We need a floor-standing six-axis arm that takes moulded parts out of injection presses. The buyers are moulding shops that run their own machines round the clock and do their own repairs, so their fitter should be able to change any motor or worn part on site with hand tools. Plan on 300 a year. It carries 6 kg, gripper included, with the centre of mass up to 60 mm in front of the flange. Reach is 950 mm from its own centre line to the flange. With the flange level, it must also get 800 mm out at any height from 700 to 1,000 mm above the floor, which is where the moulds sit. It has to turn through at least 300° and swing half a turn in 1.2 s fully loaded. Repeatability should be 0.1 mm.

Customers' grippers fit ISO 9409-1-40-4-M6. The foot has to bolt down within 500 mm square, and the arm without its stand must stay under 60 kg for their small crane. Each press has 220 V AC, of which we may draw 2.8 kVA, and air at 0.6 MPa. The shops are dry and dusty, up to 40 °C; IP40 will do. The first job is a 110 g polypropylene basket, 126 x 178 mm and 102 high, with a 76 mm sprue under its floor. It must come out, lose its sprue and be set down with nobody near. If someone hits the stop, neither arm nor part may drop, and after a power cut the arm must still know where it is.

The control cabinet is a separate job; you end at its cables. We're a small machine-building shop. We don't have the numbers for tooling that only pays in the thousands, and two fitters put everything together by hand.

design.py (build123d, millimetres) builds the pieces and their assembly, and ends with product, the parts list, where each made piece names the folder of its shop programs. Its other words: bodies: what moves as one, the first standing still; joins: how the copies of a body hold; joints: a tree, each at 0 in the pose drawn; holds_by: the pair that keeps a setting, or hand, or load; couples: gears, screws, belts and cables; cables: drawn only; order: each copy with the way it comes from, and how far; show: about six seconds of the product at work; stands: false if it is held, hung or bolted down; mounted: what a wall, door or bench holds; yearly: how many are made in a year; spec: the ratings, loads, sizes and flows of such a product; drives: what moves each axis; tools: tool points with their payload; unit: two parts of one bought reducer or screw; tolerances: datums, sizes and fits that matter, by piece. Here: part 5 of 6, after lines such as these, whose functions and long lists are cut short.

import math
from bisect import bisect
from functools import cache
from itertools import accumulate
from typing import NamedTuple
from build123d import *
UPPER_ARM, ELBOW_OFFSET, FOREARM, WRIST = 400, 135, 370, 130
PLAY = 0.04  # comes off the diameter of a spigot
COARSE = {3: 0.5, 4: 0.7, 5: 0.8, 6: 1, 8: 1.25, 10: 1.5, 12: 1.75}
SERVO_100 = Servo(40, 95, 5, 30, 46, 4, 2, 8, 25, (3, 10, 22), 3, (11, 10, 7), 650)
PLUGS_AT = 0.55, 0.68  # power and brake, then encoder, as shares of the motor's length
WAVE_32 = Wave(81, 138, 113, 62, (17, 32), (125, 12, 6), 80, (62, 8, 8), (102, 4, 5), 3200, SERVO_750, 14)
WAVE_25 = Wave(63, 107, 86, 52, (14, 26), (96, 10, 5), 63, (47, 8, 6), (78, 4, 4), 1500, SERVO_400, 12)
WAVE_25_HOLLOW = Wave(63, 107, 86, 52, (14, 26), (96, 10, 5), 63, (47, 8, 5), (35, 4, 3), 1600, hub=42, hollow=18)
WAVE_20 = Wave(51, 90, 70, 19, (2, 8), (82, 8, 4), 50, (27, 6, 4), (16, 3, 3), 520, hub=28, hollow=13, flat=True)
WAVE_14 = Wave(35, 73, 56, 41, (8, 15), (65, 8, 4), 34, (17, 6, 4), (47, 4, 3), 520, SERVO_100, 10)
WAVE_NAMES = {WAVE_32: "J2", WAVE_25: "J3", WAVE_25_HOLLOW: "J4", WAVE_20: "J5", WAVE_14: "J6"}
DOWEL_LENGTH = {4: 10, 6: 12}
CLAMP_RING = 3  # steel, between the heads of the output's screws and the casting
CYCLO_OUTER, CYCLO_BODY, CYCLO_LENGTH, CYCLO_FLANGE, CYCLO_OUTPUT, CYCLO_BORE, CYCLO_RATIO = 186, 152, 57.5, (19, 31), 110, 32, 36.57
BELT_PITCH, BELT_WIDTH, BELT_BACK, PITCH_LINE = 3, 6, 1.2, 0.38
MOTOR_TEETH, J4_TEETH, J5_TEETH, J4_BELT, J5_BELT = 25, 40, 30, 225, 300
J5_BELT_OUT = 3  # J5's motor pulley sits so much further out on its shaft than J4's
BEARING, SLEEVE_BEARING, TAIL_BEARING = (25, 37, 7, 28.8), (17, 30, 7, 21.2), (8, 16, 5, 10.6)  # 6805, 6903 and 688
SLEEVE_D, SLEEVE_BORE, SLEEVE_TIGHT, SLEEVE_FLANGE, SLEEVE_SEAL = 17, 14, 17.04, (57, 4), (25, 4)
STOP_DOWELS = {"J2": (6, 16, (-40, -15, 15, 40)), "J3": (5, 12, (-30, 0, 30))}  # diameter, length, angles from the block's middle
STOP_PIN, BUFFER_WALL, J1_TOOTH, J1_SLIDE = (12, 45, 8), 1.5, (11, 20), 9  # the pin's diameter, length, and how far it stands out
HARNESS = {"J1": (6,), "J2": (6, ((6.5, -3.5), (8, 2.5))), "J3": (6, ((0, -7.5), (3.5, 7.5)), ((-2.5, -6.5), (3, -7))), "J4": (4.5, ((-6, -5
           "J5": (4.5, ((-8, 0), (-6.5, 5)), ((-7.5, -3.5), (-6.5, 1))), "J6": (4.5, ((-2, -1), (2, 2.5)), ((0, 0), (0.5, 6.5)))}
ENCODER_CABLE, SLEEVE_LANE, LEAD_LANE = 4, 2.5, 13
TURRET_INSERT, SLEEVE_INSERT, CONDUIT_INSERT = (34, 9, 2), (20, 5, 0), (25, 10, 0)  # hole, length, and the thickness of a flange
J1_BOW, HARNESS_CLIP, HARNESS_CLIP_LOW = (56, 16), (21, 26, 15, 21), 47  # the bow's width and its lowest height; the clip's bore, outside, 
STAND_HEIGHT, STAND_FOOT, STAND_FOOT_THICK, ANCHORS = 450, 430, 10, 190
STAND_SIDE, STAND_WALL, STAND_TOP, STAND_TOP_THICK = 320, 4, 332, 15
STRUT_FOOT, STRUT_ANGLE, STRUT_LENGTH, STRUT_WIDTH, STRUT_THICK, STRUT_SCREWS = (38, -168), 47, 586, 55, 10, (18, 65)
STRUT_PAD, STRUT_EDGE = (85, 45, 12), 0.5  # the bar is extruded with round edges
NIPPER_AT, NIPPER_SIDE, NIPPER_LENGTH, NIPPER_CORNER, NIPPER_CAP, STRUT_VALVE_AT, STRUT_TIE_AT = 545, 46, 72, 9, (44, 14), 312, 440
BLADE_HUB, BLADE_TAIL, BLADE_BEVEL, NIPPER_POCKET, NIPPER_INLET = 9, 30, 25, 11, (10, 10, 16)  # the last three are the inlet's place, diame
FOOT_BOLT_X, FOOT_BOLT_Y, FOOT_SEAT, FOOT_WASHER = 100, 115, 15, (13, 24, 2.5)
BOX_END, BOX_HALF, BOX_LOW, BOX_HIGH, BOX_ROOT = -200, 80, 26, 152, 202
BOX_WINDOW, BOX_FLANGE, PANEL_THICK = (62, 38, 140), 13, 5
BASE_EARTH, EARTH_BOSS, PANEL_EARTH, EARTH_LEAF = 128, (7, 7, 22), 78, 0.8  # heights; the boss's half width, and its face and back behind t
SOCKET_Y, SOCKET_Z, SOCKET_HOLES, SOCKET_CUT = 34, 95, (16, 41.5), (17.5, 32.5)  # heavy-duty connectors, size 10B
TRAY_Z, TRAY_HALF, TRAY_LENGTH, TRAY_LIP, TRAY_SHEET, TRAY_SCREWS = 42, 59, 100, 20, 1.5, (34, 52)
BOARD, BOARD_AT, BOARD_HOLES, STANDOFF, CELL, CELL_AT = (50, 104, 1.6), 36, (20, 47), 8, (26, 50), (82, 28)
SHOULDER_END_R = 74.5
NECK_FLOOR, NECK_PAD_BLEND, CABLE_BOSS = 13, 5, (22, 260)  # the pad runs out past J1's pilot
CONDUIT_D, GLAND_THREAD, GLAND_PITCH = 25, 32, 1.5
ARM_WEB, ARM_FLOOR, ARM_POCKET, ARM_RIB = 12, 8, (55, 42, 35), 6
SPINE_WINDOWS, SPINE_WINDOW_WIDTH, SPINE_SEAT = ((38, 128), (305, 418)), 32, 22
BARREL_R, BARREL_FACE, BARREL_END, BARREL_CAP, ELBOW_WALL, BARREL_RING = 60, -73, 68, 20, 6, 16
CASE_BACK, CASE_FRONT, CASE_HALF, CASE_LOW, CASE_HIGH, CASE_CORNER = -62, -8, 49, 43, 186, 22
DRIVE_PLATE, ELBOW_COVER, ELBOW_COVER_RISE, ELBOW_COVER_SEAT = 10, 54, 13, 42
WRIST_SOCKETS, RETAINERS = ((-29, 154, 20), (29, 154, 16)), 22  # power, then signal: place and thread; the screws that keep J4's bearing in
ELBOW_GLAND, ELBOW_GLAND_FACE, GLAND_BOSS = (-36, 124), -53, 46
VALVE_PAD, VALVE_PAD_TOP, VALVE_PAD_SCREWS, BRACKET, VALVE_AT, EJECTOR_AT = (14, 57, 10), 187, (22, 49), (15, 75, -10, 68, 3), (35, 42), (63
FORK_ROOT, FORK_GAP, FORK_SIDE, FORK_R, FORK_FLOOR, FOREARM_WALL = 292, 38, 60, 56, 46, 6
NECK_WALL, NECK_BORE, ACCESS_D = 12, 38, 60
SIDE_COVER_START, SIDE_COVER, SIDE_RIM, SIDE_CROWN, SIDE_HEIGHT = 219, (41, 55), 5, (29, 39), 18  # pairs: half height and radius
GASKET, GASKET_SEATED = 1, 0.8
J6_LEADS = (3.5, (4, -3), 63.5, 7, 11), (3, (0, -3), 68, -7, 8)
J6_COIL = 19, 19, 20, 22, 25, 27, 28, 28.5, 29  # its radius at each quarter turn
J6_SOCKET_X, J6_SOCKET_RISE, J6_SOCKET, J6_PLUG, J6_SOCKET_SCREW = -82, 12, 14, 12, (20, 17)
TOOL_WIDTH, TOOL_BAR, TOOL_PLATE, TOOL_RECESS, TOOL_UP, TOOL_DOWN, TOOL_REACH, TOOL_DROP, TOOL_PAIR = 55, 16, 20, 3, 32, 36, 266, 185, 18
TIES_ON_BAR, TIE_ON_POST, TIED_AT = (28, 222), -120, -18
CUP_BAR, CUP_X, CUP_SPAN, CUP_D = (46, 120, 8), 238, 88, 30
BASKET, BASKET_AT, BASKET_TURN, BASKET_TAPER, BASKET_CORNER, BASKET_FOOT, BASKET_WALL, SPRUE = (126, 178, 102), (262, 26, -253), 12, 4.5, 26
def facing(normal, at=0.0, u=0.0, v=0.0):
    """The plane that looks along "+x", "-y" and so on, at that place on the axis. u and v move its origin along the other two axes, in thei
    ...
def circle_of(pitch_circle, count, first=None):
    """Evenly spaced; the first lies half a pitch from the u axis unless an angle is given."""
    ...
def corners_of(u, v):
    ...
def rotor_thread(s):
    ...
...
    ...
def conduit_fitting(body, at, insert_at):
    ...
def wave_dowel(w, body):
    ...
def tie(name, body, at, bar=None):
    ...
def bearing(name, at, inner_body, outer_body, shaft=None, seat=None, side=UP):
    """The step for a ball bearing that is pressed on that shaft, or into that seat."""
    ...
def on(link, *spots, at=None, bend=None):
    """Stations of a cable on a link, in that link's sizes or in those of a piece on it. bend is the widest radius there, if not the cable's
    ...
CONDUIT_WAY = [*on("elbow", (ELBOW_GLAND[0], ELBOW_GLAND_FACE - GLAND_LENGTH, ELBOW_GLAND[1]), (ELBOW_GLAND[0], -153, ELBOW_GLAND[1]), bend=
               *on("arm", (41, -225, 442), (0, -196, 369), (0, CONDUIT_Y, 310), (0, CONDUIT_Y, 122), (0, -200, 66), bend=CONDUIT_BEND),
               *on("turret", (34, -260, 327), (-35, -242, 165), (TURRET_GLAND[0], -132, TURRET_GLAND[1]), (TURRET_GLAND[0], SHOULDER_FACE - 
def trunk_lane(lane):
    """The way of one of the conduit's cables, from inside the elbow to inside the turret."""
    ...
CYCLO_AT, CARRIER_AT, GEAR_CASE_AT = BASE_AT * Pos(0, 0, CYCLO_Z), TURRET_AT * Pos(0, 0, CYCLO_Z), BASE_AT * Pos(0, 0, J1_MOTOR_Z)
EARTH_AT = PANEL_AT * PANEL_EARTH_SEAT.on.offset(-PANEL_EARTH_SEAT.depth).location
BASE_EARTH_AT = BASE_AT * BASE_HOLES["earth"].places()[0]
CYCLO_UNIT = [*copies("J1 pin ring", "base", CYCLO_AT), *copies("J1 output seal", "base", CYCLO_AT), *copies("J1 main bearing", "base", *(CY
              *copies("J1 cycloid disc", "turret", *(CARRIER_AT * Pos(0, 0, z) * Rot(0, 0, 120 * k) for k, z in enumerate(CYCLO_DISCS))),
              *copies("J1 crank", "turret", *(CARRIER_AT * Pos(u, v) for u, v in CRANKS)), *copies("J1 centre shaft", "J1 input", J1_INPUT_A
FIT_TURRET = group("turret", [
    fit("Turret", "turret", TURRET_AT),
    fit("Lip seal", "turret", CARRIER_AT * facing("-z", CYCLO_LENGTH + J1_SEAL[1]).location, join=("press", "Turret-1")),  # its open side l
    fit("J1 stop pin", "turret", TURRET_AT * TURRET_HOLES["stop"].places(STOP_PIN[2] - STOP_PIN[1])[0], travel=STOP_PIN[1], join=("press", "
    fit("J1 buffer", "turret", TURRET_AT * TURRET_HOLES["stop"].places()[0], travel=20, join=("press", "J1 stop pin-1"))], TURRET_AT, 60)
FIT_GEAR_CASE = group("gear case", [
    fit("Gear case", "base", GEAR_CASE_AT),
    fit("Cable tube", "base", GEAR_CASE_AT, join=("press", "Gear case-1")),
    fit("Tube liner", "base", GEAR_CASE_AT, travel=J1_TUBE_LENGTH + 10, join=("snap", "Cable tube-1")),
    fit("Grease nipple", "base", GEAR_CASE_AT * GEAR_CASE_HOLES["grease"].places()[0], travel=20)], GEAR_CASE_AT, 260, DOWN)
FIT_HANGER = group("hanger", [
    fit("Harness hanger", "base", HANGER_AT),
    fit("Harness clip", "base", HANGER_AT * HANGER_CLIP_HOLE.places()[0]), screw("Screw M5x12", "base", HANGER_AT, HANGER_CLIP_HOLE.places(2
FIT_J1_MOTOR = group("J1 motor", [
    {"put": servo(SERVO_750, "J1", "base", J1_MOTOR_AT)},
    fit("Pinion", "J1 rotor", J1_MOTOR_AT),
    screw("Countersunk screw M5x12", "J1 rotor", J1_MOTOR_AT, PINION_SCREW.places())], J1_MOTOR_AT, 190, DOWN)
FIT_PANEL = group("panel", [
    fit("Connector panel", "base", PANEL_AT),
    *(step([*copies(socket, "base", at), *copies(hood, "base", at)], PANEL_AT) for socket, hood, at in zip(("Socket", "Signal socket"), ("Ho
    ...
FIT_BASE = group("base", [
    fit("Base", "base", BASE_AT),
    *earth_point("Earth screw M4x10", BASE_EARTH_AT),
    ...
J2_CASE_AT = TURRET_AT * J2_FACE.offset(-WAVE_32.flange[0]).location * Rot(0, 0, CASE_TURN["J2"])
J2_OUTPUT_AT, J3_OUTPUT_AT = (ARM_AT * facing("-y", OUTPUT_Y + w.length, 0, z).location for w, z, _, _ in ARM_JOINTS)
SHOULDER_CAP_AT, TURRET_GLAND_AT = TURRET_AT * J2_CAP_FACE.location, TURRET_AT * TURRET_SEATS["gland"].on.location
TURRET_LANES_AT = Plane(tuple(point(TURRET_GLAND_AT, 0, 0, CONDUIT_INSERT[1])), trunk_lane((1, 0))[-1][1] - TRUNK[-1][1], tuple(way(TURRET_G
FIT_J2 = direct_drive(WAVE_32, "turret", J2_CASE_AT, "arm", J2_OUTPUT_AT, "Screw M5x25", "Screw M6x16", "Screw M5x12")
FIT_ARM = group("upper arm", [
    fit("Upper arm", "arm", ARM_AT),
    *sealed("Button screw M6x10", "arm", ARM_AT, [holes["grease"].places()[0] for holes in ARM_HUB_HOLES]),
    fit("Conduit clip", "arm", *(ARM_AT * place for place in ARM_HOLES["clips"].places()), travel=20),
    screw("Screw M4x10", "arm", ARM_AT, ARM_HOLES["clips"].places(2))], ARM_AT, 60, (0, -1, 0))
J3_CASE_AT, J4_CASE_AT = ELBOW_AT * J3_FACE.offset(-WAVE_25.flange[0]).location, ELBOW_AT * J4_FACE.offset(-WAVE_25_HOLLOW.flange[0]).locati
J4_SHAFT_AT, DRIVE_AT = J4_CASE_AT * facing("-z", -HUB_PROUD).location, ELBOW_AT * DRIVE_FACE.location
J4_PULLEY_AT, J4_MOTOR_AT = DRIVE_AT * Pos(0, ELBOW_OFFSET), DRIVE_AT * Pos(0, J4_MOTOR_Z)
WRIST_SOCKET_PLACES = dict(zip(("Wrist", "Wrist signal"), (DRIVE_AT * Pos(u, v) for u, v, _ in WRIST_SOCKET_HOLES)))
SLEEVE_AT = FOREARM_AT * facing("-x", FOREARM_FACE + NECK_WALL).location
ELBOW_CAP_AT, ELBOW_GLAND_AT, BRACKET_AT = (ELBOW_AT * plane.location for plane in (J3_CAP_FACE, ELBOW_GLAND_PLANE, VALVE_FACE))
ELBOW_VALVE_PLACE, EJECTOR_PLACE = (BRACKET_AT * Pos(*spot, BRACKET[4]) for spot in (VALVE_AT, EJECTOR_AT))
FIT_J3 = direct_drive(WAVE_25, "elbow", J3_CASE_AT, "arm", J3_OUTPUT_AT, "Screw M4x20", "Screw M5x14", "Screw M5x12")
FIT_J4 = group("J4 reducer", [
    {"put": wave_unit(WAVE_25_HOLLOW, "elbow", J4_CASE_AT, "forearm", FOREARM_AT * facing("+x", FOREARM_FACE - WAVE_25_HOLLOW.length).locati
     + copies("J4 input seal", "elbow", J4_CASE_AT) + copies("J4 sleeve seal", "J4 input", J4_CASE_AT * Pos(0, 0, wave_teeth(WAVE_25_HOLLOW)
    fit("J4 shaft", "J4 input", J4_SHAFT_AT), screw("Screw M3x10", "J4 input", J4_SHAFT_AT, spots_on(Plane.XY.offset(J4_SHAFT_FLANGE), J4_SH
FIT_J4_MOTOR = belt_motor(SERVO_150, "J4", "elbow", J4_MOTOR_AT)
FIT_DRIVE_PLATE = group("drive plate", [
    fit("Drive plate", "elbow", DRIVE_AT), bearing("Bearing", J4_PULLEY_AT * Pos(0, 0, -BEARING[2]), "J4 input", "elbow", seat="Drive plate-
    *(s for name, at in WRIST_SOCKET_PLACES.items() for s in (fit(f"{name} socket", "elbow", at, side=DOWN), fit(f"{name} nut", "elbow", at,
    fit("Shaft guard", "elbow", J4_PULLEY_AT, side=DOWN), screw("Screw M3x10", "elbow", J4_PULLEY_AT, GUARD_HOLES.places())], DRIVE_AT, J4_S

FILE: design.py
FIT_J4_PULLEY = group("J4 pulley", [
    fit("J4 pulley", "J4 input", J4_PULLEY_AT),
    bearing("Sleeve bearing", J4_PULLEY_AT * Pos(0, 0, J4_PULLEY_SEAT), "forearm", "J4 input", seat="J4 pulley-1"),
    fit("Circlip", "J4 input", J4_PULLEY_AT * Pos(0, 0, J4_PULLEY_CIRCLIP), travel=15, join=("snap", "J4 pulley-1"))], J4_PULLEY_AT, 40)
FIT_ELBOW = group("elbow", [
    fit("Elbow housing", "elbow", ELBOW_AT),
    FIT_J3, *padded_stop(WAVE_25, "elbow", J3_CASE_AT, "Screw M5x20", "Screw M5x35"),
    FIT_J4, screw("Painted screw M5x20", "elbow", J4_CASE_AT, spots_on(Plane.XY.offset(WAVE_25_HOLLOW.flange[1]), circle_of(*WAVE_25_HOLLOW.case[:2]))),
    fit("Dowel 4x10", "elbow", *(ELBOW_AT * place for place in ELBOW_HOLES["dowels"].places(-DOWEL_LENGTH[4] / 2)), travel=15, join=("press", "Elbow housing-1")),
    FIT_DRIVE_PLATE, screw("Countersunk screw M4x16", "elbow", DRIVE_AT, DRIVE_PLATE_HOLES["housing"].places()),
    fit("Washer M4", "elbow", *(DRIVE_AT * place for place in DRIVE_PLATE_HOLES["retainers"].places()), travel=10), screw("Screw M4x10", "elbow", DRIVE_AT, DRIVE_PLATE_HOLES["retainers"].places(0.8)),
    fit("J4 key", "J4 input", J4_SHAFT_AT, travel=10, side=(0, 1, 0)),
    FIT_J4_MOTOR, fit("J4 belt", "elbow", J4_MOTOR_AT * Rot(0, 0, 180)),
    FIT_J4_PULLEY, screw("Set screw M3x4", "J4 input", J4_PULLEY_AT, J4_PULLEY_SCREW.places(0.5 - PLAY / 2)),
    *belt_clamp("elbow", J4_MOTOR_AT),
    *(fit(f"{name} plug", "elbow", at) for name, at in WRIST_SOCKET_PLACES.items()),
    conduit_fitting("elbow", ELBOW_GLAND_AT, ELBOW_GLAND_AT)], ELBOW_AT, 60, (0, 1, 0))
FIT_SLEEVE = group("cable sleeve", [
    fit("Sleeve hub", "forearm", SLEEVE_AT), fit("Cable sleeve", "forearm", SLEEVE_AT, join=("press", "Sleeve hub-1")),
    fit("Sleeve liner", "forearm", SLEEVE_AT * Pos(0, 0, -SLEEVE_FLANGE[1]), travel=SLEEVE_LINER_LENGTH),
    fit("Sleeve insert", "forearm", FOREARM_AT * facing("+x", FOREARM_FACE + NECK_WALL + SLEEVE_FLANGE[1]).location, travel=15, join=("press", "Sleeve hub-1")),
    fit("Sleeve O-ring", "forearm", SLEEVE_AT * Pos(0, 0, (SLEEVE_O_RING + NECK_WALL) / 2), travel=SLEEVE_LENGTH)], SLEEVE_AT, SLEEVE_LENGTH + FOREARM, DOWN)

# ---------------------------------------------------------------- forearm, J5, wrist and J6
J5_AXIS = facing("+y", J5_OUTPUT_Y - WAVE_20.length)
J5_CASE_AT, J5_PULLEY_AT, BEARING_CAP_AT = FOREARM_AT * Pos(FOREARM, 0, 0) * J5_AXIS.location, *(FOREARM_AT * floor.location for floor in FORK_FLOORS)
J5_MOTOR_AT, STUB_AT = J5_PULLEY_AT * Pos(-J5_CENTRES, 0) * Rot(0, 0, 90), WRIST_AT * WRIST_SIDES[1].location
J6_CASE_AT, FLANGE_AT = WRIST_AT * J6_FACE.offset(-WAVE_14.flange[0]).location, TOOL_AT * facing("+x").location
J6_SOCKET_AT = BEARING_CAP_AT * Pos(J6_SOCKET_X, 0)
FIT_J5_MOTOR = belt_motor(SERVO_100, "J5", "forearm", J5_MOTOR_AT, J5_BELT_OUT)
# J6's motor goes in with its leads plugged on. They are fed ahead of it, through the nose and out of the stub; the bush is closed round them afterwards.
FIT_J6 = direct_drive(WAVE_14, "wrist", J6_CASE_AT, "tool", FLANGE_AT * Pos(0, 0, -FLANGE_LENGTH - WAVE_14.length), "Screw M3x16", "Screw M4x10", "Screw M3x8")
FIT_J5_INPUT = group("J5 input", [
    fit("J5 input cap", "forearm", J5_PULLEY_AT),
    bearing("Bearing", J5_PULLEY_AT * Pos(0, 0, J5_CAM), "J5 input", "forearm", shaft="J5 pulley-1", side=DOWN),
    fit("J5 pulley", "J5 input", J5_PULLEY_AT)], J5_PULLEY_AT, 40)
FIT_J5 = group("J5 reducer", [
    {"put": wave_unit(WAVE_20, "forearm", J5_CASE_AT, "wrist", WRIST_AT * J5_AXIS.location)}, wave_dowel(WAVE_20, "wrist"),
    FIT_J5_INPUT, screw("Screw M3x16", "J5 input", J5_PULLEY_AT, J5_PULLEY_HOLES["cam"].places()),
    bearing("Tail bearing", J5_PULLEY_AT * Pos(0, 0, J5_TAIL - TAIL_BEARING[2]), "J5 input", "wrist", shaft="J5 pulley-1", side=DOWN)], J5_CASE_AT, 40, DOWN)
FIT_FLANGE = group("tool flange", [
    fit("Tool flange", "tool", FLANGE_AT), fit("Dowel 6x12", "tool", FLANGE_AT * FLANGE_DRILLINGS["dowel"].places(-6.75)[0], travel=15, join=("press", "Tool flange-1"))], FLANGE_AT, 40)
# J4's reducer is sealed and takes no anvil, so its dowel is pressed into the forearm.
FIT_FOREARM = group("forearm", [
    fit("Forearm", "forearm", FOREARM_AT), fit("Dowel 4x10", "forearm", FOREARM_AT * FOREARM_DOWEL.places(-DOWEL_LENGTH[4] / 2)[0], travel=15, join=("press", "Forearm-1"))], FOREARM_AT, 40, (1, 0, 0))
FIT_STUB = group("wrist stub", [fit("Wrist stub", "wrist", STUB_AT), bearing("Bearing", STUB_AT * Pos(0, 0, STUB_BEARING), "wrist", "forearm", shaft="Wrist stub-1")], STUB_AT, 40)

# ---------------------------------------------------------------- tool, valves and nipper
CUP_BAR_AT = TOOL_AT * Pos(0, 0, -TOOL_DROP - CUP_BAR[2])
CUP_PLACES = [CUP_BAR_AT * Pos(u, v) for u, v in CUPS]
STRUT_AT = BASE_AT * facing("-y", -STAND_SIDE / 2 - STRUT_PAD[2], *STRUT_FOOT).location * Rot(0, 0, STRUT_ANGLE)
STRUT_VALVE_PLACE, NIPPER_PLACE = STRUT_AT * Pos(STRUT_VALVE_AT, 0, STRUT_THICK), STRUT_AT * Pos(NIPPER_AT, NIPPER_ASIDE, STRUT_THICK)
FIT_TOOL = group("tool bar", [
    fit("Tool post", "tool", TOOL_AT), fit("Cup bar", "tool", CUP_BAR_AT, side=DOWN), screw("Screw M6x20", "tool", CUP_BAR_AT, [Pos(u, v) * Rot(180, 0, 0) for u, v in POST_PAIR]),
    step([*copies("Cup stem", "tool", *CUP_PLACES), *copies("Suction cup", "tool", *CUP_PLACES)], CUP_BAR_AT, 30, DOWN), fit("Nut M10", "tool", *(at * Pos(0, 0, CUP_BAR[2]) for at in CUP_PLACES), travel=20),
    fit("Tool bar", "tool", TOOL_AT), screw("Screw M6x25", "tool", TOOL_AT, BAR_HOLES["post"].places())], TOOL_AT, 40, DOWN)
FIT_VALVES = group("valves", [
    fit("Valve bracket", "elbow", BRACKET_AT),
    step([*copies("Valve", "elbow", ELBOW_VALVE_PLACE), *copies("Valve coil", "elbow", ELBOW_VALVE_PLACE)], BRACKET_AT),
    step([*copies("Ejector", "elbow", EJECTOR_PLACE), *copies("Silencer", "elbow", EJECTOR_PLACE), *copies("Vacuum switch", "elbow", EJECTOR_PLACE)], BRACKET_AT),
    *(screw("Screw M4x8", "elbow", at, VALVE_HOLES.places(BRACKET[4])) for at in (ELBOW_VALVE_PLACE, EJECTOR_PLACE))], BRACKET_AT, 40)
BLADES, BLADES_AT = {"near blade": 1, "far blade": -1}, NIPPER_PLACE * NIPPER_PIVOT.location
FIT_STRUT = group("strut", [
    fit("Strut", "base", STRUT_AT),
    step([*copies("Nipper valve", "base", STRUT_VALVE_PLACE), *copies("Nipper coil", "base", STRUT_VALVE_PLACE)], STRUT_AT), screw("Screw M3x30", "base", STRUT_AT, STRUT_HOLES["valve"].places(FLAT_VALVE[2])),
    step([*(copies(part, "base", NIPPER_PLACE)[0] for part in ("Nipper", "Nipper end cap", "Nipper pin")), *(copies(f"Nipper {blade}", blade, NIPPER_PLACE)[0] for blade in BLADES)], STRUT_AT),
    screw("Screw M6x16", "base", NIPPER_PLACE, NIPPER_HOLES.places(STRUT_THICK))], STRUT_AT, 40)

# ---------------------------------------------------------------- the line, from the floor up
# Cap screws are grade 12.9, and all but the earth screws are set with threadlocker. The faces of reducers that have no O-ring get liquid gasket.
# The base's four M12 lie on hardened washers (300 HV) and are tightened to 80 N m only: 37 kN each, and 120 MPa on the casting.
STAND_DOOR_AT = Pos(0, 0, STAND_FOOT_THICK) * STAND_DOOR_FACE.location
STAND_TOP_AT, FOOT_SEATS = BASE_AT * Pos(0, 0, -STAND_TOP_THICK), spots_on(Plane.XY.offset(FOOT_SEAT), corners_of(FOOT_BOLT_X, FOOT_BOLT_Y))
ORDER += [
    fit("Pedestal foot", "base", Pos()),
    fit("Pedestal tube", "base", Pos(0, 0, STAND_FOOT_THICK), join=("weld", "Pedestal foot-1")),
    fit("Pedestal top", "base", STAND_TOP_AT, join=("weld", "Pedestal tube-1")),
    fit("Strut pad", "base", STRUT_AT * Pos(0, 0, -STRUT_PAD[2]), join=("weld", "Pedestal tube-1")),
    fit("Dowel 8x24", "base", *(STAND_TOP_AT * place for place in STAND_TOP_HOLES["dowels"].places(-9.5)), travel=15, join=("press", "Pedestal top-1")),
    FIT_BASE, *(fit("Washer M12", "base", BASE_AT * seat) for seat in FOOT_SEATS), screw("Screw M12x35", "base", BASE_AT * Pos(0, 0, FOOT_WASHER[2]), FOOT_SEATS),
    FIT_J2, *padded_stop(WAVE_32, "turret", J2_CASE_AT, "Screw M6x25", "Screw M6x45"),
    conduit_fitting("turret", TURRET_GLAND_AT, TURRET_LANES_AT),
    fit("Shoulder cap", "turret", SHOULDER_CAP_AT), screw("Screw M4x16", "turret", SHOULDER_CAP_AT, spots_on(Plane.XY.offset(CAP_SEAT), cap_holes(SHOULDER_END_R).spots)),
    FIT_ARM, fit("J2 clamp ring", "arm", J2_OUTPUT_AT * Pos(0, 0, WAVE_32.length + ARM_WEB)),
    screw("Screw M8x25", "arm", J2_OUTPUT_AT, wave_threads(WAVE_32)[0].places(ARM_WEB + CLAMP_RING)),

    FIT_ELBOW, fit("J3 clamp ring", "arm", J3_OUTPUT_AT * Pos(0, 0, WAVE_25.length + ARM_WEB)),
    screw("Screw M6x25", "arm", J3_OUTPUT_AT, wave_threads(WAVE_25)[0].places(ARM_WEB + CLAMP_RING)),
    FIT_FOREARM,
    FIT_SLEEVE, screw("Screw M5x25", "forearm", SLEEVE_AT, SLEEVE_HUB_HOLES.places()),
    fit("Cable bridge", "elbow", J4_PULLEY_AT), screw("Screw M3x30", "elbow", J4_PULLEY_AT, BRIDGE_HOLES.places()),
    fit("Sleeve insert", "elbow", ELBOW_AT * J4_AXIS.offset(CASE_BACK - DRIVE_PLATE - BRIDGE_TOP).location, travel=15, side=DOWN, join=("press", "Cable bridge-1")),
    fit("Blanking plug", "forearm", FOREARM_AT * facing("+x", FORK_ROOT).location, travel=20, join=("snap", "Forearm-1")),
    fit("Wrist housing", "wrist", WRIST_AT, travel=130, side=(1, 0, 0)), FIT_J5, screw("Screw M4x18", "forearm", J5_PULLEY_AT, J5_CAP_HOLES.places()),
    screw("Screw M4x16", "wrist", WRIST_AT, WRIST_HOLES["j5"].places()),
    FIT_STUB, screw("Countersunk screw M3x10", "wrist", STUB_AT, STUB_HOLES.places()),
    fit("Bearing cap", "forearm", BEARING_CAP_AT), screw("Screw M4x12", "forearm", BEARING_CAP_AT, BEARING_CAP_HOLES.places()),
    FIT_J6, screw("Painted screw M4x14", "wrist", J6_CASE_AT, spots_on(Plane.XY.offset(WAVE_14.flange[1]), circle_of(*WAVE_14.case[:2]))),
    fit("Cable bush", "wrist", STUB_AT * Pos(0, 0, STUB_END), travel=25, join=("snap", "Wrist stub-1")),
    *(step([*copies(f"J6 {kind} socket", "forearm", J6_SOCKET_AT), *copies(f"J6 {kind} plug", "forearm", J6_SOCKET_AT)], J6_SOCKET_AT) for kind in ("power", "signal")),
    screw("Screw M3x8", "forearm", FOREARM_AT, J6_SOCKET_HOLES.places(2)),
    FIT_FLANGE, screw("Screw M4x16", "tool", FLANGE_AT, FLANGE_DRILLINGS["reducer"].places()),
    FIT_J5_MOTOR, fit("J5 belt", "forearm", J5_MOTOR_AT * Pos(0, 0, J5_BELT_OUT)),
    fit("J5 pulley flange", "J5 input", J5_PULLEY_AT * Pos(0, 0, J5_PULLEY_TOP)), screw("Button screw M3x10", "J5 input", J5_PULLEY_AT, J5_PULLEY_HOLES["flange"].places(J5_FLANGE)),
    *belt_clamp("forearm", J5_MOTOR_AT),
    *(s for side in FORK_SIDES for s in (fit("Side gasket", "forearm", FOREARM_AT * side.location), fit("Side cover", "forearm", FOREARM_AT * side.offset(GASKET_SEATED).location),
                                         screw("Button screw M3x10", "forearm", FOREARM_AT, spots_on(side.offset(GASKET_SEATED + SIDE_RIM), SIDE_SCREW_SPOTS)))),
    fit("Elbow cover", "elbow", DRIVE_AT, travel=60), screw("Screw M4x50", "elbow", DRIVE_AT, DRIVE_PLATE_HOLES["cover"].places(ELBOW_COVER_SEAT)),
    fit("Elbow cap", "elbow", ELBOW_CAP_AT), screw("Screw M4x16", "elbow", ELBOW_CAP_AT, spots_on(Plane.XY.offset(CAP_SEAT), cap_holes(BARREL_R).spots)),
    fit("Arm cover", "arm", ARM_AT, travel=60, side=(0, -1, 0)), screw("Screw M4x30", "arm", ARM_AT, ARM_HOLES["cover"].places(SPINE_SEAT)),
    FIT_VALVES, screw("Screw M4x8", "elbow", ELBOW_AT, ELBOW_HOLES["valve"].places(BRACKET[4])),
    fit("Tool plate", "tool", TOOL_AT, side=(1, 0, 0)), screw("Screw M6x20", "tool", TOOL_AT, PLATE_HOLES["flange"].places()),
    FIT_TOOL, screw("Screw M6x25", "tool", TOOL_AT, PLATE_HOLES["bar"].places(TOOL_BAR)),
    *(tie("Tool tie", "tool", TOOL_AT * Plane((x, 0, BAR_LOW), (0, 1, 0), (-1, 0, 0)).location, "Tool bar-1") for x in TIES_ON_BAR),
    tie("Tool tie", "tool", TOOL_AT * Plane((TOOL_REACH - TOOL_BAR, 0, TIE_ON_POST), (0, 1, 0), (0, 0, 1)).location, "Tool post-1"),
    fit("Basket", "tool", TOOL_AT * Pos(BASKET_AT) * Rot(0, 0, BASKET_TURN), travel=130, side=DOWN),
    FIT_STRUT, screw("Screw M8x20", "base", STRUT_AT, STRUT_HOLES["pedestal"].places()),
    fit("Pedestal door", "base", STAND_DOOR_AT), screw("Screw M4x8", "base", STAND_DOOR_AT, spots_on(Plane.XY.offset(STAND_DOOR_THICK), STAND_DOOR_SPOTS)),
    tie("Strut tie", "base", STRUT_AT * facing("+x", STRUT_TIE_AT, 0, STRUT_THICK).location, "Strut-1")]


# ================================================================ cables
def cable(d, finish, stations):
    """Each corner is rounded as widely as the straights allow."""
    links, spots, bends = zip(*stations)
    legs = [b - a for a, b in zip(spots, spots[1:])]
    halves = [0, *(math.tan(math.radians(a.get_angle(b)) / 2) for a, b in zip(legs, legs[1:])), 0]
    radii = [leg.length / max(a + b, 1e-6) for leg, a, b in zip(legs, halves, halves[1:])]
    through = [(links[0], spots[0], legs[0])]
    for k in range(1, len(legs)):
        reach = min(radii[k - 1], radii[k], bends[k] or WIDEST_BEND[finish] * d) * halves[k]
        through += [(links[k], spots[k] + leg.normalized() * side * reach, leg) for leg, side in ((legs[k - 1], -1), (legs[k], 1))]
    through += [(links[-1], spots[-1], legs[-1])]
    apart = [p for p, following in zip(through, through[1:]) if (p[1] - following[1]).length > 0.5] + through[-1:]
    return {"d": d, "finish": finish, "through": [[link, [round(v, 2) for v in spot], [round(v, 4) for v in leg.normalized()]] for link, spot, leg in apart]}


POWER, SIGNAL, CONDUIT, AIR, VACUUM, LEAD_WIRE = "#e07818 rubber", "#2f8a48 rubber", "black rubber", "#e6dcd2 plastic", "#eeb4a0 plastic", "#8a2a3c rubber"
WIDEST_BEND = {POWER: 3.6, SIGNAL: 3.6, CONDUIT: 8, AIR: 40, VACUUM: 12, LEAD_WIRE: 50}  # in diameters
INSERT_X, HOOD_X, BOARD_TOP = BOX_END - PANEL_THICK + SOCKET_INSERT, BOX_END - PANEL_THICK - SOCKET_HEIGHT - HOOD_HEIGHT - 14, TRAY_Z + STANDOFF + BOARD[2]
# In the drum, power and encoder cables lie in a loop between the panel and the harness's clip: the panel comes out, and the cells are changed, with everything plugged in.
SERVICE_LOOPS = ((-78, -SOCKET_Y), (-32, -94), (62, -78), (68, -16)), ((-72, -24), (-27, -84), (53, -70), (57, -24))
# The leads of J4's and J5's motors lie in loops too, in the elbow and in the forearm: each motor is plugged outside its link, and goes in with its leads on.
J4_LOOPS = 40, 46  # how far forward they turn
J5_LOOPS = (176, 180, 209, LEAD_LANE), (181, 186, 213, 0)  # where they leave the axis, turn at the near side and cross the forearm, and their height
J5_LOOP_SIDES = -35, 42


def wrist_socket_lane(joint, k, *along):
    y, z, _ = WRIST_SOCKETS[k]
    return on("elbow", *((x, y, z + wrist_lane(joint, k)[1]) for x in along))


def motor_plug(joint, k, *spots):
    m = MOTORS[joint]
    return on(m["body"], *((x, m["servo"].frame / 2 + y, z - PLUGS_AT[k] * m["servo"].length) for x, y, z in spots), at=m["at"])


def trailing_lead(joint, k, run):
    """A wrist motor's lead, from so far behind its plug. It lies along the motor, lower than the plugs; the power lead passes beside the encoder's plug."""
    width, length, height = MOTORS[joint]["servo"].plug
    spots = ((0, -run), (0, -length / 2)) if k else ((LEAD_LANE, -run), (LEAD_LANE, width / 2 - LEAD_LANE), (width / 2, 0))
    return motor_plug(joint, k, *((x, height / 2, z) for x, z in spots))


def motor_cable(joint, k):
    """The power and brake cable (k = 0) from the power socket, or the encoder cable (k = 1) from the board. Those of J5 and J6 end at the wrist's two sockets."""
    n, (_, *lanes), m, d = int(joint[1]) - 1, HARNESS[joint], MOTORS[joint], cable_d(joint, k)
    s, level, row, (bow, low) = m["servo"], 80 + 7 * n, BOARD_ENCODERS[n], J1_BOW
    plug = lambda *spots: motor_plug(joint, k, *spots)
    width, length, height = s.plug
    stations = on("base", *((BOX_END + BOARD_AT + row[0], row[1], z) for z in (BOARD_TOP, level))) if k else on("base", (INSERT_X, -SOCKET_Y, level))
    stations += on("base", *((x, y, level) for x, y in SERVICE_LOOPS[k]))
    if joint == "J1":  # through the bow
        y, out = 4 - bow / 2 - 8 * k, height + 36 - 12 * k
        stations += on("base", (0, y, level), (-s.frame / 2 - out, y, J1_MOTOR_Z - PLUGS_AT[k] * s.length)) + plug((0, out, 0), (0, height, 0))
    else:  # down through the clip, round the bow, and up J1's axis through the turret's insert
        (x, y), grip = lanes[0][k], CABLE_BOSS[1] + TURRET_INSERT[2]
        stations += on("base", (x, -bow - y, level), (x, -bow - y, HARNESS_CLIP_LOW + HARNESS_CLIP[2])) + on("base", (x, -bow - y, low - y), (x, y, low - y), bend=bow / 2 + y)
        stations += on("base", (x, y, J1_MOTOR_Z + 5)) + on("turret", (x, y, CABLE_BOSS[1] - TURRET_INSERT[1] - 1), (x, y, grip), (x, y, grip + 4 * d))
    if joint == "J2":
        stations += plug((4 * k - 42, height / 2, 0), (-width / 2, height / 2, 0))
    if n > 1:
        stations += trunk_lane(lanes[1][k])[::-1]
    if joint == "J3":
        stations += on("elbow", (-24, -28, s.frame / 2 + height / 2)) + plug((-24, height / 2, 0), (-width / 2, height / 2, 0)) if k else on("elbow", (0, -28, s.frame / 2 + height / 2)) + plug((0, height / 2, length / 2))
    if joint == "J4":
        stations += on("elbow", (J4_LOOPS[k], -28, ELBOW_GLAND[1] + lanes[1][k][1])) + trailing_lead(joint, k, J4_LOOPS[k] - CASE_BACK + DRIVE_PLATE - PLUGS_AT[k] * s.length)
    if n > 3:
        over_guard = on("elbow", (-36, -24, WRIST_SOCKETS[k][1] + 9 + wrist_lane(joint, k)[1])) if k else []
        stations += over_guard + wrist_socket_lane(joint, k, -36, CASE_BACK - 0.5)
    return cable(d, SIGNAL if k else POWER, stations)


def wrist_cable(joint, k):
    """From the wrist's plug, through the sleeve and its two inserts, to J5's motor or J6's socket. Unplugged, and with the bridge unscrewed, these cables let the J4 belt come off."""
    (y, z), face, front = wrist_lane(joint, k), CASE_BACK - DRIVE_PLATE, FOREARM_FACE + NECK_WALL + SLEEVE_FLANGE[1]
    turn = face - BRIDGE_TOP - 14
    stations = wrist_socket_lane(joint, k, face - WRIST_PLUG, turn) + on("elbow", *((x, y, ELBOW_OFFSET + z) for x in (turn, face - BRIDGE_TOP, face - BRIDGE_LOW)))
    stations += on("forearm", (front, y, z), (front + SLEEVE_INSERT[1], y, z))
    if joint == "J5":
        (leave, back, across, level), (near, far) = J5_LOOPS[k], J5_LOOP_SIDES
        stations += on("forearm", (leave, y, z), (back, near, level), (across, near, level), (across, far, level)) + trailing_lead(joint, k, far + FORK_FLOOR - PLUGS_AT[k] * SERVO_100.length)
    else:
        out, level = FORK_FLOOR + J6_SOCKET_RISE, J6_LEADS[k][3]
        stations += on("forearm", (190, y, z), (215, 22, level), (240, out, level), (FOREARM + J6_SOCKET_X, out, level))
    return cable(cable_d(joint, k), SIGNAL if k else POWER, stations)


def j6_lead(k):
    """From J6's motor through the bush, then two loose turns round J5 to the plug in the cheek. The turns close and open like a clock spring, between 17 and 32 mm radius over J5's range."""
    (d, (x, z), level, side, _), (width, _, height) = J6_LEADS[k], SERVO_100.plug
    coil = [(x, J6_COIL[0]), *(tuple(Vector(-following, radius).rotate(Axis.Z, 90 * n))[:2] for n, (radius, following) in enumerate(zip(J6_COIL, J6_COIL[1:])))]
    turns, plug = [(u, level, v) for u, v in coil], FOREARM + J6_SOCKET_X + J6_SOCKET + J6_PLUG
    stations = motor_plug("J6", k, (width / 2, height / 2, 0), (21, height / 2, 0)) + on("wrist", (x, 29, z), (x, level, z))
    stations += on("wrist", *turns[:5], bend=J6_COIL[-1]) + on("forearm", *turns[5:], at=WRIST_AT, bend=J6_COIL[-1])
    stations += on("forearm", (FOREARM - 34, level - 2, 18.5), *((plug + run, FORK_FLOOR + J6_SOCKET_RISE, side) for run in (9, 0)))
    return cable(d, SIGNAL if k else POWER, stations)


def vacuum_line(k):
    """From the ejector, along the forearm, under the bar and down the post to a cup."""
    # It is tied nowhere between ejector and bar, and draws its slack from the bow beside the elbow. It belongs to the tool, whose program keeps the wrist well inside the arm's ranges.
    side, under, behind = 4 * k - 2, BAR_LOW - 2.1, TOOL_REACH - TOOL_BAR - 2.1
    stations = on("elbow", *((0, VACUUM_PORTS[k], EJECTOR_HEIGHT + rise) for rise in (10, 28 + 5 * k)), at=EJECTOR_PLACE) + on("elbow", (42, -62, 210 + 5 * k), (8, -62 - side, 150), (45, -62 - side, 118))
    stations += on("forearm", (190, -70 - side, 26), (250, -72 - side, 50), (350, -68 - side, 60), (425, -68 - side, 56))
    stations += on("tool", (-55, -44 - side, 4), (-22, -42 + side, under - 4)) + on("tool", (6, -33 + side, under), (23, TIED_AT + side, under), bend=14) + on("tool", (behind, TIED_AT + side, under), (behind, TIED_AT + side, TIE_ON_POST - 16))
    return cable(4, VACUUM, stations + on("tool", (0, 0, CUP_STEM + 10 + 21 * k), (0, 0, CUP_STEM), at=CUP_PLACES[k]))


def valve_lead(aside):
    """From the cabinet, tied along the power cable, to the side of the base's box."""
    return on("base", (-426, 46 - aside, 2 - STAND_HEIGHT), (-292, -40 - aside, 2 - STAND_HEIGHT), (-330, -38 - aside, -150), (-345, -42 - aside, 60), (-275, -100, SOCKET_Z + 30 - 2 * aside))


J1_LOOP_Y, LEAD_ASIDE = -205, 5


def j1_loop(aside):
    """The air line and the valve's lead hang together in this loop of 1.2 m, which pays out as J1 turns."""
    return on("base", *((x, J1_LOOP_Y + aside, z) for x, z in ((-150, 225), (-250, 170), (-400, 75), (-520, -70), (-505, -225), (-370, -220), (-150, -50))), bend=175)


def arm_line(aside):
    """Lines outside the arm, from the slack loop at the elbow down to the conduit's loop."""
    return on("arm", *((aside, y, z) for y, z in ((-85, 640), (-190, 620), (-275, 585), (-288, 500), (-238, 435), (-204, 360), (-203, 87), (-237, 47))))


ELBOW_AIR = cable(6, AIR, on("elbow", (0, -FITTING, VALVE_PORT), (0, -FITTING - 32, VALVE_PORT), at=ELBOW_VALVE_PLACE) + on("elbow", (-38, -62, 160)) + arm_line(0)
                  + j1_loop(0) + on("base", (-40, J1_LOOP_Y, -55), (40, J1_LOOP_Y, -150))
                  + on("base", *((FLAT_VALVE_INLETS[1][0] - back, FLAT_VALVE_INLETS[1][1], FLAT_VALVE[2] / 2) for back in (110, 0)), at=STRUT_VALVE_PLACE))
# The lead is tied to the air line at these of its points, and both are tied to the conduit at either end of the arm's cover: the place there, the side on which they lie, and the conduit's way.
LINE_TIES, CONDUIT_TIES = (7, 9, 13, 19, 21, 24, 26, 28), (((6, -199, 378), (-8, -14, -5), (2, -3, 5)), ((0, -202, 64), (-2, -12, 10), (0, 10, 12)))
for link, spot, along in (ELBOW_AIR["through"][k] for k in LINE_TIES):
    ORDER.append(tie("Line tie", link, Plane(tuple(spot), tuple(way(LINKS[link], (0, 1, 0) if link == "base" else (-1, 0, 0))), tuple(along)).location))
ORDER += [tie("Conduit tie", "arm", ARM_AT * Plane(spot, toward, along).location) for spot, toward, along in CONDUIT_TIES]

# Supply, all from the cabinet, each rail with its own fuse there: 220 V AC, 16 A, 2.8 kVA, to six servo drivers; 24 V DC, 4 A, for brakes and valves; 5 V DC, 1 A, for the encoders.
# Motors: each has its own driver (peak 14 A for J1 and J2, 8.5 A for J3, 3.3 A for J4 to J6) and an orange cable from the power socket, with U, V, W, earth and two brake cores.
# Brakes: one relay output each (0.5 A for J1 and J2, 0.3 A for the others); they close when it drops.
# Encoders: a green cable each (5 V, RS-485, backup) to a latching plug on the board, which joins them to the signal socket and, through fuses and diodes, to two 3.6 V cells.
# Connectors: the power socket has 16 A pins for the phases of J1 and J2 and 10 A pins for the rest; the signal socket is of the other gender and coding. Power and signal share no connector.
# Valves: one 24 V output each, by a lead from the cabinet. The elbow's lead has two more cores, which go on to the vacuum switch; its input tells the press that the part is out.
# Earth: from the power socket to a screw each in the panel and the base, and through each motor's cable to its link.
# Stop: the buttons on pendant and cabinet open a two-channel chain, which drops the drivers' contactor and the brake relays, and cuts both poles of the nipper's valve:
# that vents the nipper, and its spring opens the blades. The vacuum valve loses its current too, as in a power cut, and then stands open, so that the part doesn't fall.
CABLES = [
    *(motor_cable(joint, k) for joint in HARNESS for k in (0, 1)),

    *(wrist_cable(joint, k) for joint in ("J5", "J6") for k in (0, 1)), j6_lead(0), j6_lead(1),
    cable(6, SIGNAL, on("base", (INSERT_X, SOCKET_Y - 12, 76), (BOX_END + BOARD_AT + BOARD_HEADER[0], 14, 76), (BOX_END + BOARD_AT + BOARD_HEADER[0], 14, BOARD_TOP))),
    *(cable(2, POWER, on("base", (BOX_END + x, side * (CELL_AT[1] + CELL[1] / 2), 62), (BOX_END + x, side * 62, 62), (BOX_END + BOARD_AT + u, side * 62, 68), (BOX_END + BOARD_AT + u, v, 68), (BOX_END + BOARD_AT + u, v, BOARD_TOP)))
      for side, (x, _), (u, v) in zip((-1, 1), TRAY_CELLS, BOARD_CELLS)),
    cable(3, SIGNAL, on("base", (0, 14, 2), (0, 23, 2), (0, 23, 30), at=EARTH_AT) + on("base", (BOX_END + 30, 10 - SOCKET_Y, SOCKET_Z), (INSERT_X, 10 - SOCKET_Y, SOCKET_Z))),  # earth
    cable(3, SIGNAL, on("base", (0, 14, 2), (0, 23, 2), (0, 23, -26), at=BASE_EARTH_AT)
          + on("base", (-140, 0, BASE_EARTH), (-85, 0, BASE_EARTH), (-85, -SOCKET_Y, BASE_EARTH - 5), (INSERT_X, -SOCKET_Y, BASE_EARTH - 5))),
    cable(CONDUIT_D, CONDUIT, CONDUIT_WAY),
    cable(20, CONDUIT, on("base", (HOOD_X, -SOCKET_Y, SOCKET_Z), (-384, -SOCKET_Y, SOCKET_Z), (-330, -SOCKET_Y, -150), (-290, -SOCKET_Y, 10 - STAND_HEIGHT), (-420, 60, 10 - STAND_HEIGHT))),
    cable(18, CONDUIT, on("base", (HOOD_X, SOCKET_Y, SOCKET_Z), (-415, SOCKET_Y, SOCKET_Z), (-400, SOCKET_Y, -160), (-310, SOCKET_Y, 9 - STAND_HEIGHT), (-420, 110, 9 - STAND_HEIGHT))),
    # air at 0.6 MPa: to the Y at the inlet of the nipper's valve, from there on to the elbow's valve, and from each valve to its work
    cable(6, AIR, on("base", (-40, -260, 3 - STAND_HEIGHT), (40, -232, 3 - STAND_HEIGHT), (50, -205, -150)) + on("base", *((FLAT_VALVE_INLETS[0][0] - back, FLAT_VALVE_INLETS[0][1], FLAT_VALVE[2] / 2) for back in (110, 0)), at=STRUT_VALVE_PLACE)),
    ELBOW_AIR,
    cable(4, AIR, on("elbow", (0, -FITTING, 12), (0, -FITTING - 18, 12), at=ELBOW_VALVE_PLACE) + on("elbow", (0, -FITTING - 16, EJECTOR_HEIGHT / 2), (0, -FITTING, EJECTOR_HEIGHT / 2), at=EJECTOR_PLACE)),
    cable(6, AIR, on("base", (*FLAT_VALVE_OUTLET, FLAT_VALVE[2] / 2), (0, FLAT_VALVE_OUTLET[1] - 36, FLAT_VALVE[2] / 2), (58, -58, -15), at=STRUT_VALVE_PLACE)
          + on("base", *((STRUT_TIE_AT + along, TIED_AT, -3.1) for along in (-22, 22)), at=STRUT_AT)
          + on("base", *((NIPPER_INLET[0] - back, 0, -NIPPER_INLET[2] - below) for back, below in ((40, 32), (0, 32), (0, 0))), at=NIPPER_PLACE)),
    vacuum_line(0), vacuum_line(1),
    # the valves' leads
    cable(3.5, LEAD_WIRE, valve_lead(0) + on("base", (-152, -176, 134), (-112, -180, 20), (-104, J1_LOOP_Y + LEAD_ASIDE, -52)) + j1_loop(LEAD_ASIDE)[::-1] + arm_line(-LEAD_ASIDE)[::-1]
          + on("elbow", (-44, -58, 166), (-22, -50, 204), (5, 60, 204), (8, 132, 221)) + on("elbow", (0, 92, 31), (0, 68, 31), at=ELBOW_VALVE_PLACE)),
    cable(3, LEAD_WIRE, on("elbow", *((0, VACUUM_SWITCH[1] + run, EJECTOR_HEIGHT + VACUUM_SWITCH[2] / 2) for run in (0, 22)), at=EJECTOR_PLACE) + on("elbow", (11, 46, 28), at=ELBOW_VALVE_PLACE)),
    cable(3.5, LEAD_WIRE, valve_lead(4) + on("base", (-152, -172, 130), (-116, -178, 20), (-110, -200, -62), (-30, -212, -66), (55, -212, -165))
          + on("base", (-190, 12, 5), (FLAT_COIL_END - 30, 0, FLAT_VALVE[2] / 2), (FLAT_COIL_END, 0, FLAT_VALVE[2] / 2), at=STRUT_VALVE_PLACE)),
]


# ================================================================ the pieces
RED, GREY, ALLOY, BLACK_STEEL = "#dc1f14 paint", "#2f2c2b paint", "#b9b3a8 aluminium", "blackened steel"
A356, A6061, S235, C45 = "aluminium A356", "aluminium 6061-T6", "mild steel S235", "steel C45"  # the castings come from the foundry heat treated to T6
MADE = [(S235, GREY, ["Pedestal foot", "Pedestal tube", "Pedestal top", "Strut pad", "Pedestal door"]),
        (A356, RED, ["Base", "Turret", "Shoulder cap", "Upper arm", "Arm cover", "Elbow housing", "Elbow cap", "Elbow cover", "Forearm", "Side cover", "Wrist housing"]),
        (A6061, RED, ["Drive plate", "Connector panel"]),
        (A6061, "aluminium", ["Gear case", "J2 motor flange", "J3 motor flange", "J6 motor flange", "J4 shaft", "Motor pulley", "J4 pulley", "J5 pulley flange", "J5 input cap", "Bearing cap"]),
        (A6061, ALLOY, ["Tool plate", "Tool bar", "Tool post", "Cup bar", "Strut", "Valve bracket"]),
        ("case-hardening steel 16MnCr5", "steel", ["Pinion", "J1 gear"]),
        (C45, BLACK_STEEL, ["Cable tube", "Cable sleeve", "Sleeve hub", "J5 pulley", "Wrist stub", "Tool flange", "J2 stop block", "J3 stop block", "J2 clamp ring", "J3 clamp ring"]),
        ("alloy steel 42CrMo4", RED, ["J1 stop block"]), ("rubber", "black rubber", ["Side gasket"]),
        ("acetal (POM)", "black plastic", ["J2 buffer", "J3 buffer"]), ("PA12", "white plastic", ["Tube liner", "Shaft guard", "Cable bridge"]), ("PTFE", "white plastic", ["Sleeve liner"]),
        (S235, "zinc steel", ["Motor plate", "Harness hanger"]), ("galvanised steel DX51D", "zinc steel", ["Tray"]), ("FR4", "green", ["Encoder board"])]
PIECES = {name: {"folder": name.lower().replace(" ", "_"), "material": material, "finish": finish} for material, finish, names in MADE for name in names}


def bought(unit, **parts):
    PIECES.update({name.replace("_", " "): {"bought": unit, **dict(zip(("material", "finish", "grams", "threads"), facts))} for name, facts in parts.items()})


def male_thread(d, pitch, start, end):
    return [{"male": True, "d": d, "pitch": pitch, "from": [0, 0, start], "to": [0, 0, end]}]


for s, size in MOTOR_NAMES.items():
    share = lambda part: round(s.grams * part, 1)
    bought(f"AC servomotor 220 V {size} 3000 rpm (6000 at most), {s.frame} mm frame, with shaft seal, 24 V brake and 17-bit absolute encoder",
           **{f"Motor {size}": ("aluminium", "black paint", share(0.21)), f"Stator {size}": ("steel", "copper", share(0.27)), f"Rotor {size}": ("steel", "steel", share(0.2), rotor_thread(s).threads()),
              f"Key {size}": ("steel", "steel", share(0.001)), f"Brake {size}": ("steel", "steel", share(0.22)), f"Encoder {size}": ("PBT-GF30", "black plastic", share(0.05)),
              f"Motor bearing {size}": ("steel", "steel", share(0.02)), f"Plug {size}": ("PBT-GF30", "black plastic", share(0.004))})
for (w, joint), kind in zip(WAVE_NAMES.items(), ("size 32, 100:1", "size 25, 80:1", "size 25, hollow, sealed, 50:1", "size 20, flat, 50:1", "size 14, 50:1")):
    share, (output, back) = lambda part: round(w.grams * part), (holes.threads() for holes in wave_threads(w))
    seen = RED if joint in ("J4", "J6") else "steel"
    seals = {f"{joint} {part} seal": ("rubber NBR", "black rubber", 2) for part in ("input", "sleeve") if joint == "J4"}
    bought(f"strain wave reducer {kind}{', reamed to drawing' * (joint in STOP_DOWELS)}, with crossed-roller bearing", **seals,
           **{f"{joint} circular spline": ("steel", seen, share(0.65), back if w.servo else []), f"{joint} flexspline": ("steel", "steel", share(0.23), output), f"{joint} crossed rollers": ("steel", "steel", share(0.006)),
              f"{joint} output seal": ("rubber NBR", "black rubber", 2), f"{joint} wave generator": ("steel", "steel", share(0.105), [] if w.servo else back)})
bought(f"cycloidal reducer size 27, hollow, {CYCLO_RATIO}:1, with angular-contact bearings and output seal", J1_pin_ring=("steel", RED, 3200, CYCLO_BACK.threads() + CYCLO_OUTLET.threads()),
       J1_main_bearing=("steel", "steel", 260), J1_output_seal=("rubber NBR", "black rubber", 10),
       J1_carrier=("steel", "steel", 2500), J1_cycloid_disc=("steel", "steel", 420), J1_crank=("steel", "steel", 90), J1_centre_shaft=("steel", "steel", 300, CYCLO_INPUT.threads()))
bought("heavy-duty connector, size 10B, 8 pins of 16 A and 24 of 10 A, 250 V, with levers and coding pin", Socket=("aluminium A380", "#9a9a96 paint", 170), Hood=("aluminium A380", "#9a9a96 paint", 190))
bought("heavy-duty connector, size 10B, 42 female contacts, with levers and coding pin", Signal_socket=("aluminium A380", "#9a9a96 paint", 170), Signal_hood=("aluminium A380", "#9a9a96 paint", 190))
for name, (_, _, thread), rating in zip(WRIST_SOCKET_PLACES, WRIST_SOCKETS, ("400 V 5 A", "60 V 3 A")):
    bought(f"keyed circular connector M{thread}, 12 poles, {rating}, for rear mounting",
           **{f"{name} socket": ("brass", "nickel", 26, male_thread(thread, WRIST_PITCH, -2, WRIST_NUT + 1.5)), f"{name} plug": ("brass", "nickel", 30)})
    bought(f"panel nut M{thread} x {WRIST_PITCH}", **{f"{name} nut": ("brass", "nickel", 3, [{**male_thread(thread, WRIST_PITCH, 0, WRIST_NUT)[0], "male": False}])})
for kind, rating in (("power", "300 V 5 A"), ("signal", "50 V 1 A")):
    bought(f"keyed latching connector, 6 poles, {rating}, with cable clamp and screw foot", **{f"J6 {kind} {part}": ("PA6", "white plastic", 2) for part in ("socket", "plug")})
bought("ring terminal M4 for 2.5 mm2", Earth_lug=("copper", "nickel", 1))
bought("serrated lock washer DIN 6798 A 4.3", Earth_washer=("spring steel", "zinc steel", 0.2))
bought("grease nipple DIN 71412 C M6", Grease_nipple=("steel", "zinc steel", 10, male_thread(6, COARSE[6], 0, -5.5)))
bought("parallel key DIN 6885 A 3 x 3 x 12", J4_key=("steel", "steel", 0.8))
bought("circlip DIN 472 30 x 1.2", Circlip=("spring steel", BLACK_STEEL, 2))
bought("conduit fitting M32 x 1.5 for 25 mm conduit, with strain relief for 8 cables", Conduit_fitting=("PA6", "black plastic", 28, male_thread(GLAND_THREAD, GLAND_PITCH, 0, -12)), Conduit_insert=("rubber NBR", "black rubber", 4))
bought(f"slit strain-relief insert with flange, for a {TURRET_INSERT[0]} mm hole and 10 cables", Turret_insert=("rubber NBR", "black rubber", 11))
bought(f"slit strain-relief insert for a {SLEEVE_INSERT[0]} mm hole and 4 cables", Sleeve_insert=("rubber NBR", "black rubber", 2))
bought(f"rubber-lined P-clip DIN 3016, {HARNESS_CLIP[0]} x {HARNESS_CLIP[2]}", Harness_clip=("steel", "zinc steel", 15))
bought("snap-in conduit clip for 25 mm conduit", Conduit_clip=("PA6", "black plastic", 6))
bought("lithium cell ER26500 3.6 V 8.5 Ah, with leads and plug", Cell=("steel", "#5b3f9e plastic", 55))
bought("clip for a C cell", Cell_clip=("PA6", "black plastic", 3))
bought("3/2 solenoid valve 24 V 3 W, normally shut, with silencer and 6 mm push-in fittings", Nipper_valve=("aluminium", "#2f6f96 paint", 130), Nipper_coil=("PBT-GF30", "black plastic", 60))
bought("3/2 solenoid valve 24 V 2.5 W, normally open, with silencer, a 6 mm inlet and a 4 mm outlet", Valve=("aluminium", "#2f6f96 paint", 110, VALVE_HOLES.threads()), Valve_coil=("PBT-GF30", "#1f4f78 plastic", 50))
bought("vacuum ejector with silencer, 24 V vacuum switch, a 4 mm inlet and two 4 mm vacuum fittings", Ejector=("aluminium", "aluminium", 60, VALVE_HOLES.threads()), Silencer=("PP", "black plastic", 12),
       Vacuum_switch=("PBT-GF30", "black plastic", 8))
# Air shuts the nipper's blades when its valve opens, and a spring opens them; piston and spring lie inside
bought("square air nipper, 46 mm body, spring return, with cranked blades and a 6 mm push-in fitting", Nipper=("aluminium", "#c4600e aluminium", 380, NIPPER_HOLES.threads()),
       Nipper_end_cap=("aluminium", "black paint", 30), Nipper_pin=("steel", BLACK_STEEL, 11), Nipper_near_blade=("tool steel", "steel", 48), Nipper_far_blade=("tool steel", "steel", 48))
bought("suction cup 30 mm on an M10 stem with a 4 mm fitting", Cup_stem=("brass", "nickel", 38, male_thread(10, COARSE[10], 0, CUP_STEM - 6)), Suction_cup=("silicone", "white rubber", 3))
bought("radial shaft seal 30 x 42 x 7", Lip_seal=("rubber NBR", "black rubber", 8))
bought("split snap-in strain-relief bush for a 20 mm hole and two leads", Cable_bush=("PA6", "black plastic", 3))
bought("blanking plug 60 mm", Blanking_plug=("rubber EPDM", "#c81e14 rubber", 14))
bought(f"hardened dowel pin ISO 8734 {STOP_PIN[0]} x {STOP_PIN[1]}", J1_stop_pin=("bearing steel 100Cr6", "steel", 40))
bought(f"buffer sleeve {STOP_PIN[0]} x {STOP_PIN[0] + 2 * BUFFER_WALL:g} x {STOP_PIN[2] - 1}", J1_buffer=("rubber NBR", "black rubber", 1))
for (joint, (d, length, _)), grams in zip(STOP_DOWELS.items(), (3.5, 1.8)):
    bought(f"hardened dowel pin ISO 8734 {d} x {length}", **{f"{joint} stop dowel": ("bearing steel 100Cr6", "steel", grams)})
bought("sealing washer DIN 7603 5 x 9 x 1", Sealing_washer_M5=("copper", "copper", 0.4))
bought("sealing washer DIN 7603 6 x 10 x 1", Sealing_washer_M6=("copper", "copper", 0.4))
bought("cable tie 3.6 x 200", Tool_tie=("PA6", "white plastic", 0.8))
bought("cable tie 3.6 x 300", Strut_tie=("PA6", "white plastic", 1.3))
bought("cable tie 3.6 x 140", Conduit_tie=("PA6", "white plastic", 0.6))
bought("cable tie 3.6 x 100", Line_tie=("PA6", "white plastic", 0.3))
bought(f"toothed belt HTD {J4_BELT}-3M-{BELT_WIDTH}", J4_belt=("rubber CR", "black rubber", 4))
bought(f"toothed belt HTD {J5_BELT}-3M-{BELT_WIDTH}", J5_belt=("rubber CR", "black rubber", 5))
bought("moulded basket with its sprue", Basket=("PP", "#3fdcd2 plastic", 110))
PIECES["Basket"]["prop"] = PIECES["Cell clip"]["flexible"] = PIECES["Circlip"]["flexible"] = True
PIECES["Washer M12"] = {"bought": "ISO7089 M12", "finish": BLACK_STEEL}
PIECES.update({name: {"bought": standard} for name, standard in {
    "Bearing inner ring": "BEARING 6805", "Bearing outer ring": "BEARING 6805", "Sleeve bearing inner ring": "BEARING 6903", "Sleeve bearing outer ring": "BEARING 6903",
    "Tail bearing inner ring": "BEARING 688", "Tail bearing outer ring": "BEARING 688", "Washer M4": "ISO7089 M4", "Nut M10": "ISO4035 M10", "Standoff": f"STANDOFF M3x{STANDOFF}", "Clinch nut": "CLINCH M3",
    "Sleeve O-ring": f"ORING {SLEEVE_D}x{O_RING_CORD}", "Dowel 3x12": "ISO2338 3x12", "Dowel 4x10": "ISO2338 4x10", "Dowel 6x12": "ISO2338 6x12", "Dowel 8x24": "ISO2338 8x24", "J1 O-ring": f"ORING {CYCLO_O_RING}x2",
    "J2 O-ring": f"ORING {wave_o_ring(WAVE_32)}x{O_RING_CORD}", "J3 O-ring": f"ORING {wave_o_ring(WAVE_25)}x{O_RING_CORD}",
    **{f"O-ring {size}": f"ORING {s.pilot - 2 * O_RING_CORD:g}x{O_RING_CORD}" for s, size in MOTOR_NAMES.items() if f"O-ring {size}" in PLACES}}.items()})
for name in PLACES:
    kind, _, size = name.rpartition(" ")
    if kind in SCREW_STANDARDS:
        PIECES[name] = {"bought": f"{SCREW_STANDARDS[kind]} {size}", "finish": {"Painted screw": RED, "Earth screw": "zinc steel"}.get(kind, BLACK_STEEL)}

# ================================================================ motion
# The 6 kg count with the tool, and within 11.7 N m about J5, which is 69 mm past the flange; the bar tool with its basket takes 4.3 N m. With the wrist's own weight J5 then holds 12.8 N m, of its rated 14.
# The controller ramps J1 at 18 rad/s2 at most. Stretched out with that load, and with the centrifugal force of full speed, the bearings of J2 and J3 are tilted by 253 and 135 N m,
# of the 313 and 156 that they allow, and J5 is asked for 32.5 N m, of its peak of 34.
# joint: the two links, the axis in the second, rated and peak N m, degrees a second
AXES = {"J1": ("base", "turret", (0, 0, 1), 190, 530, 237), "J2": ("turret", "arm", (0, 1, 0), 178, 433, 267), "J3": ("arm", "elbow", (0, 1, 0), 76, 178, 370),
        "J4": ("elbow", "forearm", (1, 0, 0), 18, 53, 337), "J5": ("forearm", "wrist", (0, 1, 0), 14, 34, 600), "J6": ("wrist", "tool", (1, 0, 0), 7, 23, 588)}
SHAFTS = {**{f"{joint} rotor": (m["body"], m["at"]) for joint, m in MOTORS.items()}, "J1 input": ("base", CYCLO_AT), "J4 input": ("elbow", J4_CASE_AT), "J5 input": ("forearm", J5_CASE_AT)}
AT_REST = dict.fromkeys(AXES, 0)
BEFORE_NIPPER, IN_NIPPER = {"J1": -2.1, "J2": 6, "J3": 4.9, "J5": -8.9}, {"J1": -3.5, "J2": 0.1, "J3": 7.6, "J5": -5.7}
BITE, RELEASE = dict.fromkeys(BLADES, 6.5), dict.fromkeys(BLADES, 0)


def axis_of(joint):
    return way(LINKS[AXES[joint][1]], AXES[joint][2])
